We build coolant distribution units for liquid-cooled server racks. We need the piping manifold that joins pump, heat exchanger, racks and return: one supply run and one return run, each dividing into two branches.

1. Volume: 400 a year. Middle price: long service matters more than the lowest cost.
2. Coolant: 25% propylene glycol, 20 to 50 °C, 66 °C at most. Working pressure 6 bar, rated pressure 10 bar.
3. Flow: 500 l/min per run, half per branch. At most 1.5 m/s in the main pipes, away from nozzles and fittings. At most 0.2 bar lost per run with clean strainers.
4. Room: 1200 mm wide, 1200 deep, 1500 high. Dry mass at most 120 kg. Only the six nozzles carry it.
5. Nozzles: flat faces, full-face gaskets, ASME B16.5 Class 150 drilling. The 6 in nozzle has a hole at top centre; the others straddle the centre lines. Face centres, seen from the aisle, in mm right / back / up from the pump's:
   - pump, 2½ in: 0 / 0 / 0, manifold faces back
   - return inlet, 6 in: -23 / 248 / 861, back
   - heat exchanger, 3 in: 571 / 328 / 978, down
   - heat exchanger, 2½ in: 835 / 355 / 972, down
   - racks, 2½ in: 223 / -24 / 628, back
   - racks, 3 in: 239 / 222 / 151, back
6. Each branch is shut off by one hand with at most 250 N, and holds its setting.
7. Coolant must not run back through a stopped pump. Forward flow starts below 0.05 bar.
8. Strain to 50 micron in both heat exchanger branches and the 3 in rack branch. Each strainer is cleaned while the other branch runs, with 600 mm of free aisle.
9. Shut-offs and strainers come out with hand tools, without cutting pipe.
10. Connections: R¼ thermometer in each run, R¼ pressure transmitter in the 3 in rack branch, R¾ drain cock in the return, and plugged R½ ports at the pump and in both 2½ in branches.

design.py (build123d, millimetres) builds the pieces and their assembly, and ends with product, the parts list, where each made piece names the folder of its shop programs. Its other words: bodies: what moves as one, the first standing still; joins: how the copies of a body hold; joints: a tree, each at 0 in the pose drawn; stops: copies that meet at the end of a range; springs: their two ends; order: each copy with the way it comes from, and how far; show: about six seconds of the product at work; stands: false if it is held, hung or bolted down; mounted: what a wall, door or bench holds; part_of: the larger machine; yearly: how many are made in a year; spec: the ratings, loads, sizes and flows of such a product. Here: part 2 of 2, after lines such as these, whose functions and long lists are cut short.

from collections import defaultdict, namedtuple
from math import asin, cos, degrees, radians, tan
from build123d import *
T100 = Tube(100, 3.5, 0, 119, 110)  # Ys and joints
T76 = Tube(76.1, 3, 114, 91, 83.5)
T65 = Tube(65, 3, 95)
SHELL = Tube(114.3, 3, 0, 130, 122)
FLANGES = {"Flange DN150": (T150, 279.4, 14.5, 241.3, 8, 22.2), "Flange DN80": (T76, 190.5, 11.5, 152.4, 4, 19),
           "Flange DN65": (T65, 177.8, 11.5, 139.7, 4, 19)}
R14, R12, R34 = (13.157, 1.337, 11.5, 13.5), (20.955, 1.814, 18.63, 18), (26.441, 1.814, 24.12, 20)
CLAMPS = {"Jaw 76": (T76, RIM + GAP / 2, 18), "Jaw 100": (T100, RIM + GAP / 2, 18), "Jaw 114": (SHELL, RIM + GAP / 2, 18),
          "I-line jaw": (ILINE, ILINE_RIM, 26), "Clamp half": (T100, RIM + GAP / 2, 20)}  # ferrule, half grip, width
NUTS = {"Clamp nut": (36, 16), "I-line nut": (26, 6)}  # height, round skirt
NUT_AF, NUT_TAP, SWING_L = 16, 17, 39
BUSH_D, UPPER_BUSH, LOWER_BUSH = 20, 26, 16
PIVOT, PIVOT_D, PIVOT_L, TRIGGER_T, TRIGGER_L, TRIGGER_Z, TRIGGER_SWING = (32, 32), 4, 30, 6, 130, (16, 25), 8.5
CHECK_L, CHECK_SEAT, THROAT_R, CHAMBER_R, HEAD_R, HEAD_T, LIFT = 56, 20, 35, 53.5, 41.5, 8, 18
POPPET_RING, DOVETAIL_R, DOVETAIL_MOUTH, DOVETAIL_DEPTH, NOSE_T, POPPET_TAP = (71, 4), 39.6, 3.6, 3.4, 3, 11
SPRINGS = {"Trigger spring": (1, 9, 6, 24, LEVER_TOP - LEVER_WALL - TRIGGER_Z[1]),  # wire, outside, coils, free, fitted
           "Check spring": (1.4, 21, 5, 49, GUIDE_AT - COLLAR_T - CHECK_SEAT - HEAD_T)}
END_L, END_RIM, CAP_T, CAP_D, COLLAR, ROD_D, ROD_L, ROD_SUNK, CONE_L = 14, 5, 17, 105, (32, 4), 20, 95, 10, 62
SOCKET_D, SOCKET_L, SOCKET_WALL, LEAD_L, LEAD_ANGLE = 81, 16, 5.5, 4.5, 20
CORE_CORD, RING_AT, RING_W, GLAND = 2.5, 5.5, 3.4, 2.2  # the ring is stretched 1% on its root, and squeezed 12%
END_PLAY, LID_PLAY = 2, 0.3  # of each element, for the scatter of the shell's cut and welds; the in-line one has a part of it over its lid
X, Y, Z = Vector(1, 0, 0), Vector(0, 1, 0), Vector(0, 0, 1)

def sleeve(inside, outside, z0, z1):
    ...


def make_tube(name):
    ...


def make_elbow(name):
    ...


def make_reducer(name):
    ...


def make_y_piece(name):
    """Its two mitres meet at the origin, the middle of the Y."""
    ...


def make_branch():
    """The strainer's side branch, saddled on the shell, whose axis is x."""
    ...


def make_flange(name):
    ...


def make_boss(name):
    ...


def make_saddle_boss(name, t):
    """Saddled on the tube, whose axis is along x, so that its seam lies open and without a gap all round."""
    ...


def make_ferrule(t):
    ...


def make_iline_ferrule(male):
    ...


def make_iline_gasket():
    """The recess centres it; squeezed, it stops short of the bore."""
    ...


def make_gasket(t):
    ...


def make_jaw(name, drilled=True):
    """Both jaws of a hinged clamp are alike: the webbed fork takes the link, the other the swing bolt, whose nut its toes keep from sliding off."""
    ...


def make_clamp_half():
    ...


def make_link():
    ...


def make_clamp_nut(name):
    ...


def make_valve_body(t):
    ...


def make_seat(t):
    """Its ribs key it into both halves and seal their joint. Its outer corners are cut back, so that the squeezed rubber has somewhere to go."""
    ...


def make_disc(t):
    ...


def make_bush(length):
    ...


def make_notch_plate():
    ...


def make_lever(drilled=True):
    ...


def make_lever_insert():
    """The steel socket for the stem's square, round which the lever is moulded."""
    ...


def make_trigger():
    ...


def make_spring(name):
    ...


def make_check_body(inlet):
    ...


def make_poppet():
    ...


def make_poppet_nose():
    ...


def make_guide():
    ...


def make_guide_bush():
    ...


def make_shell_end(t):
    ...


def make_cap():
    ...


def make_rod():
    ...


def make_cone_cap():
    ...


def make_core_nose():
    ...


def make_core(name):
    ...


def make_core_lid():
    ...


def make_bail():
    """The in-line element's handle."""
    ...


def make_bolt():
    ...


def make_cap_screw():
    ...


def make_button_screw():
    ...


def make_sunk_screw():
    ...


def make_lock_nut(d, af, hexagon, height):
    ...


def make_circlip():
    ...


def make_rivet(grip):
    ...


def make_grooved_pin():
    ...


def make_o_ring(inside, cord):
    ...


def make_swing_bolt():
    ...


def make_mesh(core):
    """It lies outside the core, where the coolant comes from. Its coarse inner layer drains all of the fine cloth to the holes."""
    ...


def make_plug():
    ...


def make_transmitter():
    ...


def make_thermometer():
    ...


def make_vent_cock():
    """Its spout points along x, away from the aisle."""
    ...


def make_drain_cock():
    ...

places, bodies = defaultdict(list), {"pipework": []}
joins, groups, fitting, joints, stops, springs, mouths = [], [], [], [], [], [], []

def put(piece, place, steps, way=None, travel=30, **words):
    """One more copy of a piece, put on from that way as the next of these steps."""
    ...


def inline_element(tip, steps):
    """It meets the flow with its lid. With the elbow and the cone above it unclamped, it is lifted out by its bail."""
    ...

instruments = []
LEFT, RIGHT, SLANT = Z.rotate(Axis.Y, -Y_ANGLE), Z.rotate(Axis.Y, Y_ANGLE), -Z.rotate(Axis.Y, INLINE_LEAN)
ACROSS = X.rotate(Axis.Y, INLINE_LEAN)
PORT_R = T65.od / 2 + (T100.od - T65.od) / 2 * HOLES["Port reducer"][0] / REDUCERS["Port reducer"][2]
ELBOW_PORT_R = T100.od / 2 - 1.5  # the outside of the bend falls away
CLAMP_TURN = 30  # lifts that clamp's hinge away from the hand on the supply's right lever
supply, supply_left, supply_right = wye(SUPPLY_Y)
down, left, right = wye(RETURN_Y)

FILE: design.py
# Return: from the large flange, through either valve and its strainer, to the heat exchanger
down.bend("Half elbow", -RIGHT).tube("Middle tube").bend("Elbow 100", Y).iline(X, Z).tube("Short tube").bend("Elbow 100", LEFT).tube("Short tube")
down.bend("Half elbow", Z).tube("Drain tube", -X).port("Drain boss", "Drain cock").bend("Half elbow", LEFT).tube("Long tube").bend("Half elbow", Z)
down.iline(X, -Y).bend("Elbow 100", Y).widen("Inlet reducer").tube("Inlet tube").flange("Flange DN150")

left.bend("Elbow 100", Y).valve(T100, Z, bolted=True).bend("Elbow 100", RIGHT).bend("Half elbow", Z).narrow("Short reducer")
left.ferrule(T76).clamp(T76, -X, -Y).strainer(T76).bend("Elbow 76", -Z).flange("Flange DN80")
right.bend("Port elbow", Y).port("Port boss", "Plug", ELBOW_PORT_R).valve(T100, Z, turn=CLAMP_TURN).bend("Elbow 100", Z).narrow("Long reducer")
right.ferrule(T76).clamp(T76, X, -Y).strainer(T65).tube("Outlet tube").bend("Elbow 65", -Z).tube("Drop tube").flange("Flange DN65")

# Supply: from the pump at the lowest flange, through its check valve, to either valve and the racks
down, left, right = supply, supply_left, supply_right
down.bend("Elbow 100", -X).tube("Middle tube").bend("Elbow 100", Y).check_valve()
down.narrow("Port reducer", Z).port("Port boss", "Plug", PORT_R).flange("Flange DN65")
left.bend("Elbow 100", Y).valve(T100, -X).narrow("Port reducer", -X).port("Port boss", "Plug", PORT_R).flange("Flange DN65")
right.bend("Sensor elbow", Y).port("Sensor boss", "Transmitter").narrow("Valve reducer").valve(T76, X)
right.bend("Vent elbow", SLANT, flipped=True).port("Sensor boss", "Vent cock", T76.od / 2 - 1)
right.ferrule(T76).clamp(T76, -ACROSS, -Y).straight("Cone cap", CONE_L, back=True).clamp(SHELL, ACROSS, -Y, travel=35).ferrule(SHELL).tube("Inline shell")
inline_end = right.shell_end(T76) * Pos(0, 0, END_PLAY - LID_PLAY)
right.bend("Elbow 76", Y).tube("Pump tube").flange("Flange DN80")
inline_element(inline_end, right.steps)
for part, at, out in instruments:
    put(part, at, fitting, out, 80 if part == "Thermometer" else 20)  # with thread sealant


def copies(name, piece):
    return [place * piece for place in places[name]]


if __name__ == "__main__":
    assembly = Compound(children=[
        *copies("Inlet tube", make_tube("Inlet tube")),  # Inlet tube
        *copies("Middle tube", make_tube("Middle tube")),  # Middle tube
        *copies("Short tube", make_tube("Short tube")),  # Short tube
        *copies("Long tube", make_tube("Long tube")),  # Long tube
        *copies("Riser tube", make_tube("Riser tube")),  # Riser tube
        *copies("Drain tube", make_tube("Drain tube")),  # Drain tube
        *copies("Pump tube", make_tube("Pump tube")),  # Pump tube
        *copies("Outlet tube", make_tube("Outlet tube")),  # Outlet tube
        *copies("Drop tube", make_tube("Drop tube")),  # Drop tube
        *copies("Strainer shell", make_tube("Strainer shell")),  # Strainer shell
        *copies("Inline shell", make_tube("Inline shell")),  # Inline shell
        *copies("Elbow 100", make_elbow("Elbow 100")),  # Elbow 100
        *copies("Port elbow", make_elbow("Port elbow")),  # Port elbow
        *copies("Sensor elbow", make_elbow("Sensor elbow")),  # Sensor elbow
        *copies("Half elbow", make_elbow("Half elbow")),  # Half elbow
        *copies("Elbow 76", make_elbow("Elbow 76")),  # Elbow 76
        *copies("Vent elbow", make_elbow("Vent elbow")),  # Vent elbow
        *copies("Elbow 65", make_elbow("Elbow 65")),  # Elbow 65
        *copies("Inlet reducer", make_reducer("Inlet reducer")),  # Inlet reducer
        *copies("Port reducer", make_reducer("Port reducer")),  # Port reducer
        *copies("Short reducer", make_reducer("Short reducer")),  # Short reducer
        *copies("Valve reducer", make_reducer("Valve reducer")),  # Valve reducer
        *copies("Long reducer", make_reducer("Long reducer")),  # Long reducer
        *copies("Y stem", make_y_piece("Y stem")),  # Y stem
        *copies("Y arm", make_y_piece("Y arm")),  # Y arm
        *copies("Flange DN150", make_flange("Flange DN150")),  # Flange DN150
        *copies("Flange DN80", make_flange("Flange DN80")),  # Flange DN80
        *copies("Flange DN65", make_flange("Flange DN65")),  # Flange DN65
        *copies("Port boss", make_boss("Port boss")),  # Port boss
        *copies("Sensor boss", make_boss("Sensor boss")),  # Sensor boss
        *copies("Gauge boss", make_boss("Gauge boss")),  # Gauge boss
        *copies("Drain boss", make_saddle_boss("Drain boss", T100)),  # Drain boss
        *copies("Vent boss", make_saddle_boss("Vent boss", SHELL)),  # Vent boss
        *copies("Ferrule 76", make_ferrule(T76)),  # Ferrule 76
        *copies("Gasket 76", make_gasket(T76)),  # Gasket 76
        *copies("Jaw 76", make_jaw("Jaw 76")),  # Jaw 76
        *copies("Ferrule 100", make_ferrule(T100)),  # Ferrule 100
        *copies("Gasket 100", make_gasket(T100)),  # Gasket 100
        *copies("Jaw 100", make_jaw("Jaw 100")),  # Jaw 100
        *copies("Ferrule 114", make_ferrule(SHELL)),  # Ferrule 114
        *copies("Gasket 114", make_gasket(SHELL)),  # Gasket 114
        *copies("Jaw 114", make_jaw("Jaw 114")),  # Jaw 114
        *copies("I-line male", make_iline_ferrule(True)),  # I-line male
        *copies("I-line female", make_iline_ferrule(False)),  # I-line female
        *copies("I-line gasket", make_iline_gasket()),  # I-line gasket
        *copies("I-line jaw", make_jaw("I-line jaw")),  # I-line jaw
        *copies("Link", make_link()),  # Link
        *copies("Swing bolt", make_swing_bolt()),  # Swing bolt
        *copies("Rivet", make_rivet(18)),  # Rivet
        *copies("Long rivet", make_rivet(26)),  # Long rivet
        *copies("Clamp nut", make_clamp_nut("Clamp nut")),  # Clamp nut
        *copies("I-line nut", make_clamp_nut("I-line nut")),  # I-line nut
        *copies("Clamp half", make_clamp_half()),  # Clamp half
        *copies("Clamp bolt", make_bolt()),  # Clamp bolt
        *copies("Nut M10", make_lock_nut(10, 16, 8.4, 11.4)),  # Nut M10
        *copies("Valve body 76", make_valve_body(T76)),  # Valve body 76
        *copies("Seat 76", make_seat(T76)),  # Seat 76
        *copies("Disc 76", make_disc(T76)),  # Disc 76
        *copies("Valve body 100", make_valve_body(T100)),  # Valve body 100
        *copies("Seat 100", make_seat(T100)),  # Seat 100
        *copies("Disc 100", make_disc(T100)),  # Disc 100
        *copies("Upper bush", make_bush(UPPER_BUSH)),  # Upper bush
        *copies("Lower bush", make_bush(LOWER_BUSH)),  # Lower bush
        *copies("Body screw", make_cap_screw()),  # Body screw
        *copies("Nut M8", make_lock_nut(8, 13, 6.8, 9.2)),  # Nut M8
        *copies("Notch plate", make_notch_plate()),  # Notch plate
        *copies("Plate screw", make_sunk_screw()),  # Plate screw
        *copies("Lever", make_lever()),  # Lever
        *copies("Lever insert", make_lever_insert()),  # Lever insert
        *copies("Trigger", make_trigger()),  # Trigger
        *copies("Trigger pin", make_grooved_pin()),  # Trigger pin
        *copies("Trigger spring", make_spring("Trigger spring")),  # Trigger spring
        *copies("Lever washer", sleeve(3.2, 6, 0, 1.6)),  # Lever washer
        *copies("Lever screw", make_button_screw()),  # Lever screw
        *copies("Check inlet", make_check_body(True)),  # Check inlet
        *copies("Check outlet", make_check_body(False)),  # Check outlet
        *copies("Poppet", make_poppet()),  # Poppet
        *copies("Poppet nose", make_poppet_nose()),  # Poppet nose
        *copies("Poppet screw", make_sunk_screw()),  # Poppet screw
        *copies("Poppet ring", make_o_ring(*POPPET_RING)),  # Poppet ring
        *copies("Check spring", make_spring("Check spring")),  # Check spring
        *copies("Guide", make_guide()),  # Guide
        *copies("Guide bush", make_guide_bush()),  # Guide bush
        *copies("Circlip", make_circlip()),  # Circlip
        *copies("Branch", make_branch()),  # Branch
        *copies("Shell end 76", make_shell_end(T76)),  # Shell end 76
        *copies("Shell end 65", make_shell_end(T65)),  # Shell end 65
        *copies("Cap", make_cap()),  # Cap
        *copies("Pull rod", make_rod()),  # Pull rod
        *copies("Cone cap", make_cone_cap()),  # Cone cap
        *copies("Strainer core", make_core("Strainer core")),  # Strainer core
        *copies("Inline core", make_core("Inline core")),  # Inline core
        *copies("Core nose", make_core_nose()),  # Core nose
        *copies("Core lid", make_core_lid()),  # Core lid
        *copies("Bail", make_bail()),  # Bail
        *copies("Strainer mesh", make_mesh("Strainer core")),  # Strainer mesh
        *copies("Inline mesh", make_mesh("Inline core")),  # Inline mesh
        *copies("Core ring", make_o_ring(SOCKET_D - 2 * GLAND, CORE_CORD)),  # Core ring
        *copies("Plug", make_plug()),  # Plug
        *copies("Transmitter", make_transmitter()),  # Transmitter
        *copies("Thermometer", make_thermometer()),  # Thermometer
        *copies("Drain cock", make_drain_cock()),  # Drain cock
        *copies("Vent cock", make_vent_cock()),  # Vent cock
    ])

def made(name, material="stainless steel 316", finish="stainless steel", **words):
    return {name: {"folder": name.lower().replace(" ", "_").replace("-", ""), "material": material, "finish": finish, **words}}


def bought(name, what, material="stainless steel 304", finish="stainless steel", **words):
    return {name: {"bought": what, "material": material, "finish": finish, **words}}


def male(thread, length):
    return [{"male": True, "d": thread[0], "pitch": thread[1], "taper": "1:16", "from": [0, 0, 0], "to": [0, 0, -length]}]


def flow(inlet, outlet, **valves):
    return {"of": "PG25", "bar": 6, "lpm": 250, "in": mouths[inlet][1], "out": mouths[outlet][1],
            "open": {k.replace("_", " "): v for k, v in valves.items()}, "shut": {k.replace("_", " "): 0 for k in valves}}


EPDM = {"material": "rubber EPDM", "finish": "black rubber"}
pieces = {}

for entry in [
    *(made(name) for name in places),
    *(made(name, "stainless steel 304") for name in (*CLAMPS, *NUTS, "Link", "Notch plate", "Lever insert")),
    *(made(name, **EPDM) for name in ("Gasket 76", "Gasket 100", "Gasket 114", "I-line gasket", "Seat 76", "Seat 100")),
    *(made(name, "acetal (POM)", "white plastic") for name in ("Upper bush", "Lower bush")),
    *(made(name, "stainless steel 304") for name in SPRINGS),
    made("Guide bush", "PTFE", "white plastic"),
    made("Lever", "PA6-GF30", "black plastic"),
    made("Trigger", "stainless steel 304", "black paint"),
    bought("Swing bolt", "swing bolt M8 x 39, eye 6, stainless A2", threads=[{"male": True, "d": 8, "pitch": 1.25, "from": [0, 14, 0], "to": [0, SWING_L, 0]}]),
    bought("Rivet", "RIVET 6x18"), bought("Long rivet", "RIVET 6x26"),
    bought("Clamp bolt", "ISO4017 M10x60"), bought("Nut M10", "ISO7040 M10"),
    bought("Body screw", "ISO4762 M8x40"), bought("Nut M8", "ISO7040 M8"),
    bought("Plate screw", "ISO10642 M5x12"), bought("Trigger pin", "half-length grooved pin ISO 8745 4 x 30, stainless A1", grams=3),
    bought("Circlip", "shaft circlip DIN 471 17 x 1, groove 16.2 x 1.1, stainless A4", "stainless steel 316", grams=1),
    bought("Lever screw", "ISO7380 M6x16"), bought("Lever washer", "ISO7089 M6"),
    bought("Poppet screw", "ISO10642 M5x12", "stainless steel 316"),
    bought("Poppet ring", "ORING 71x4", **EPDM), bought("Core ring", "ORING 76x2.5", **EPDM),
    *(bought(name, "woven wire filter mesh sleeve, 50 micron cloth on a coarse drainage layer", "stainless steel 316", grams=150) for name in ("Strainer mesh", "Inline mesh")),
    bought("Plug", "taper screw plug DIN906 R1/2, stainless A4", "stainless steel 316", grams=22, threads=male(R12, 10)),
    bought("Transmitter", "pressure transmitter with display, 0 to 10 bar, R1/4, M12 plug", "stainless steel 316", grams=250, threads=male(R14, 10)),
    bought("Thermometer", "bimetal dial thermometer, 0 to 100 C, back entry R1/4", "stainless steel 316", grams=280, threads=male(R14, 10)),
    bought("Drain cock", "drain cock R3/4, 10 bar, zinc-free bronze", "phosphor bronze", "brass", grams=230, threads=male(R34, 14.5)),
    bought("Vent cock", "vent cock R1/4 with side spout, 10 bar, stainless A4", "stainless steel 316", grams=60, threads=male(R14, 10)),
]:
    pieces.update(entry)

product = {
    "name": "CDU piping manifold assembly", "yearly": 400, "part_of": "coolant distribution unit",
    "stands": False, "mounted": [flange for flange, _ in mouths],  # each is bolted to a nozzle of its own in the unit, not to one wall
    "pieces": pieces, "bodies": bodies, "joins": joins, "joints": joints, "stops": stops, "springs": springs,
    "order": groups + fitting,
    "show": [{"move": {f"trigger {n}": TRIGGER_SWING for n in range(1, 5)}, "seconds": 0.5},
             {"move": {f"valve {n}": 90 for n in range(1, 5)}, "seconds": 2},
             {"move": {"check": LIFT, **{f"trigger {n}": 0 for n in range(1, 5)}}, "seconds": 1},
             {"move": {"trigger 1": TRIGGER_SWING, "trigger 4": TRIGGER_SWING}, "seconds": 0.5},
             {"move": {"valve 1": 0, "valve 4": 0}, "seconds": 1.5},
             {"move": {"trigger 1": 0, "trigger 4": 0}, "seconds": 0.5}],
    "spec": {"mates": [[flange, f"PCD {FLANGES[flange.rpartition('-')[0]][3]}"] for flange, _ in mouths],
             "loop": {"of": "PG25", "lpm": 500, "bar": 6},
             # Each branch takes half. The whole runs at 1.2 m/s in the main tube, and at 3 m/s in the pump's nozzle, from which a cone slows it
             "flows": [flow(0, 1, valve_1=90), flow(0, 2, valve_2=90), flow(3, 4, valve_3=90, check=LIFT), flow(3, 5, valve_4=90, check=LIFT)],
             "loads": [{"in": "Strainer shell-1", "bar": 10}, {"in": "Inlet tube-1", "bar": 10}, {"joint": "valve 1", "newton_metres": 35}]},  # the shells are rated above the 6 bar of the loop
}
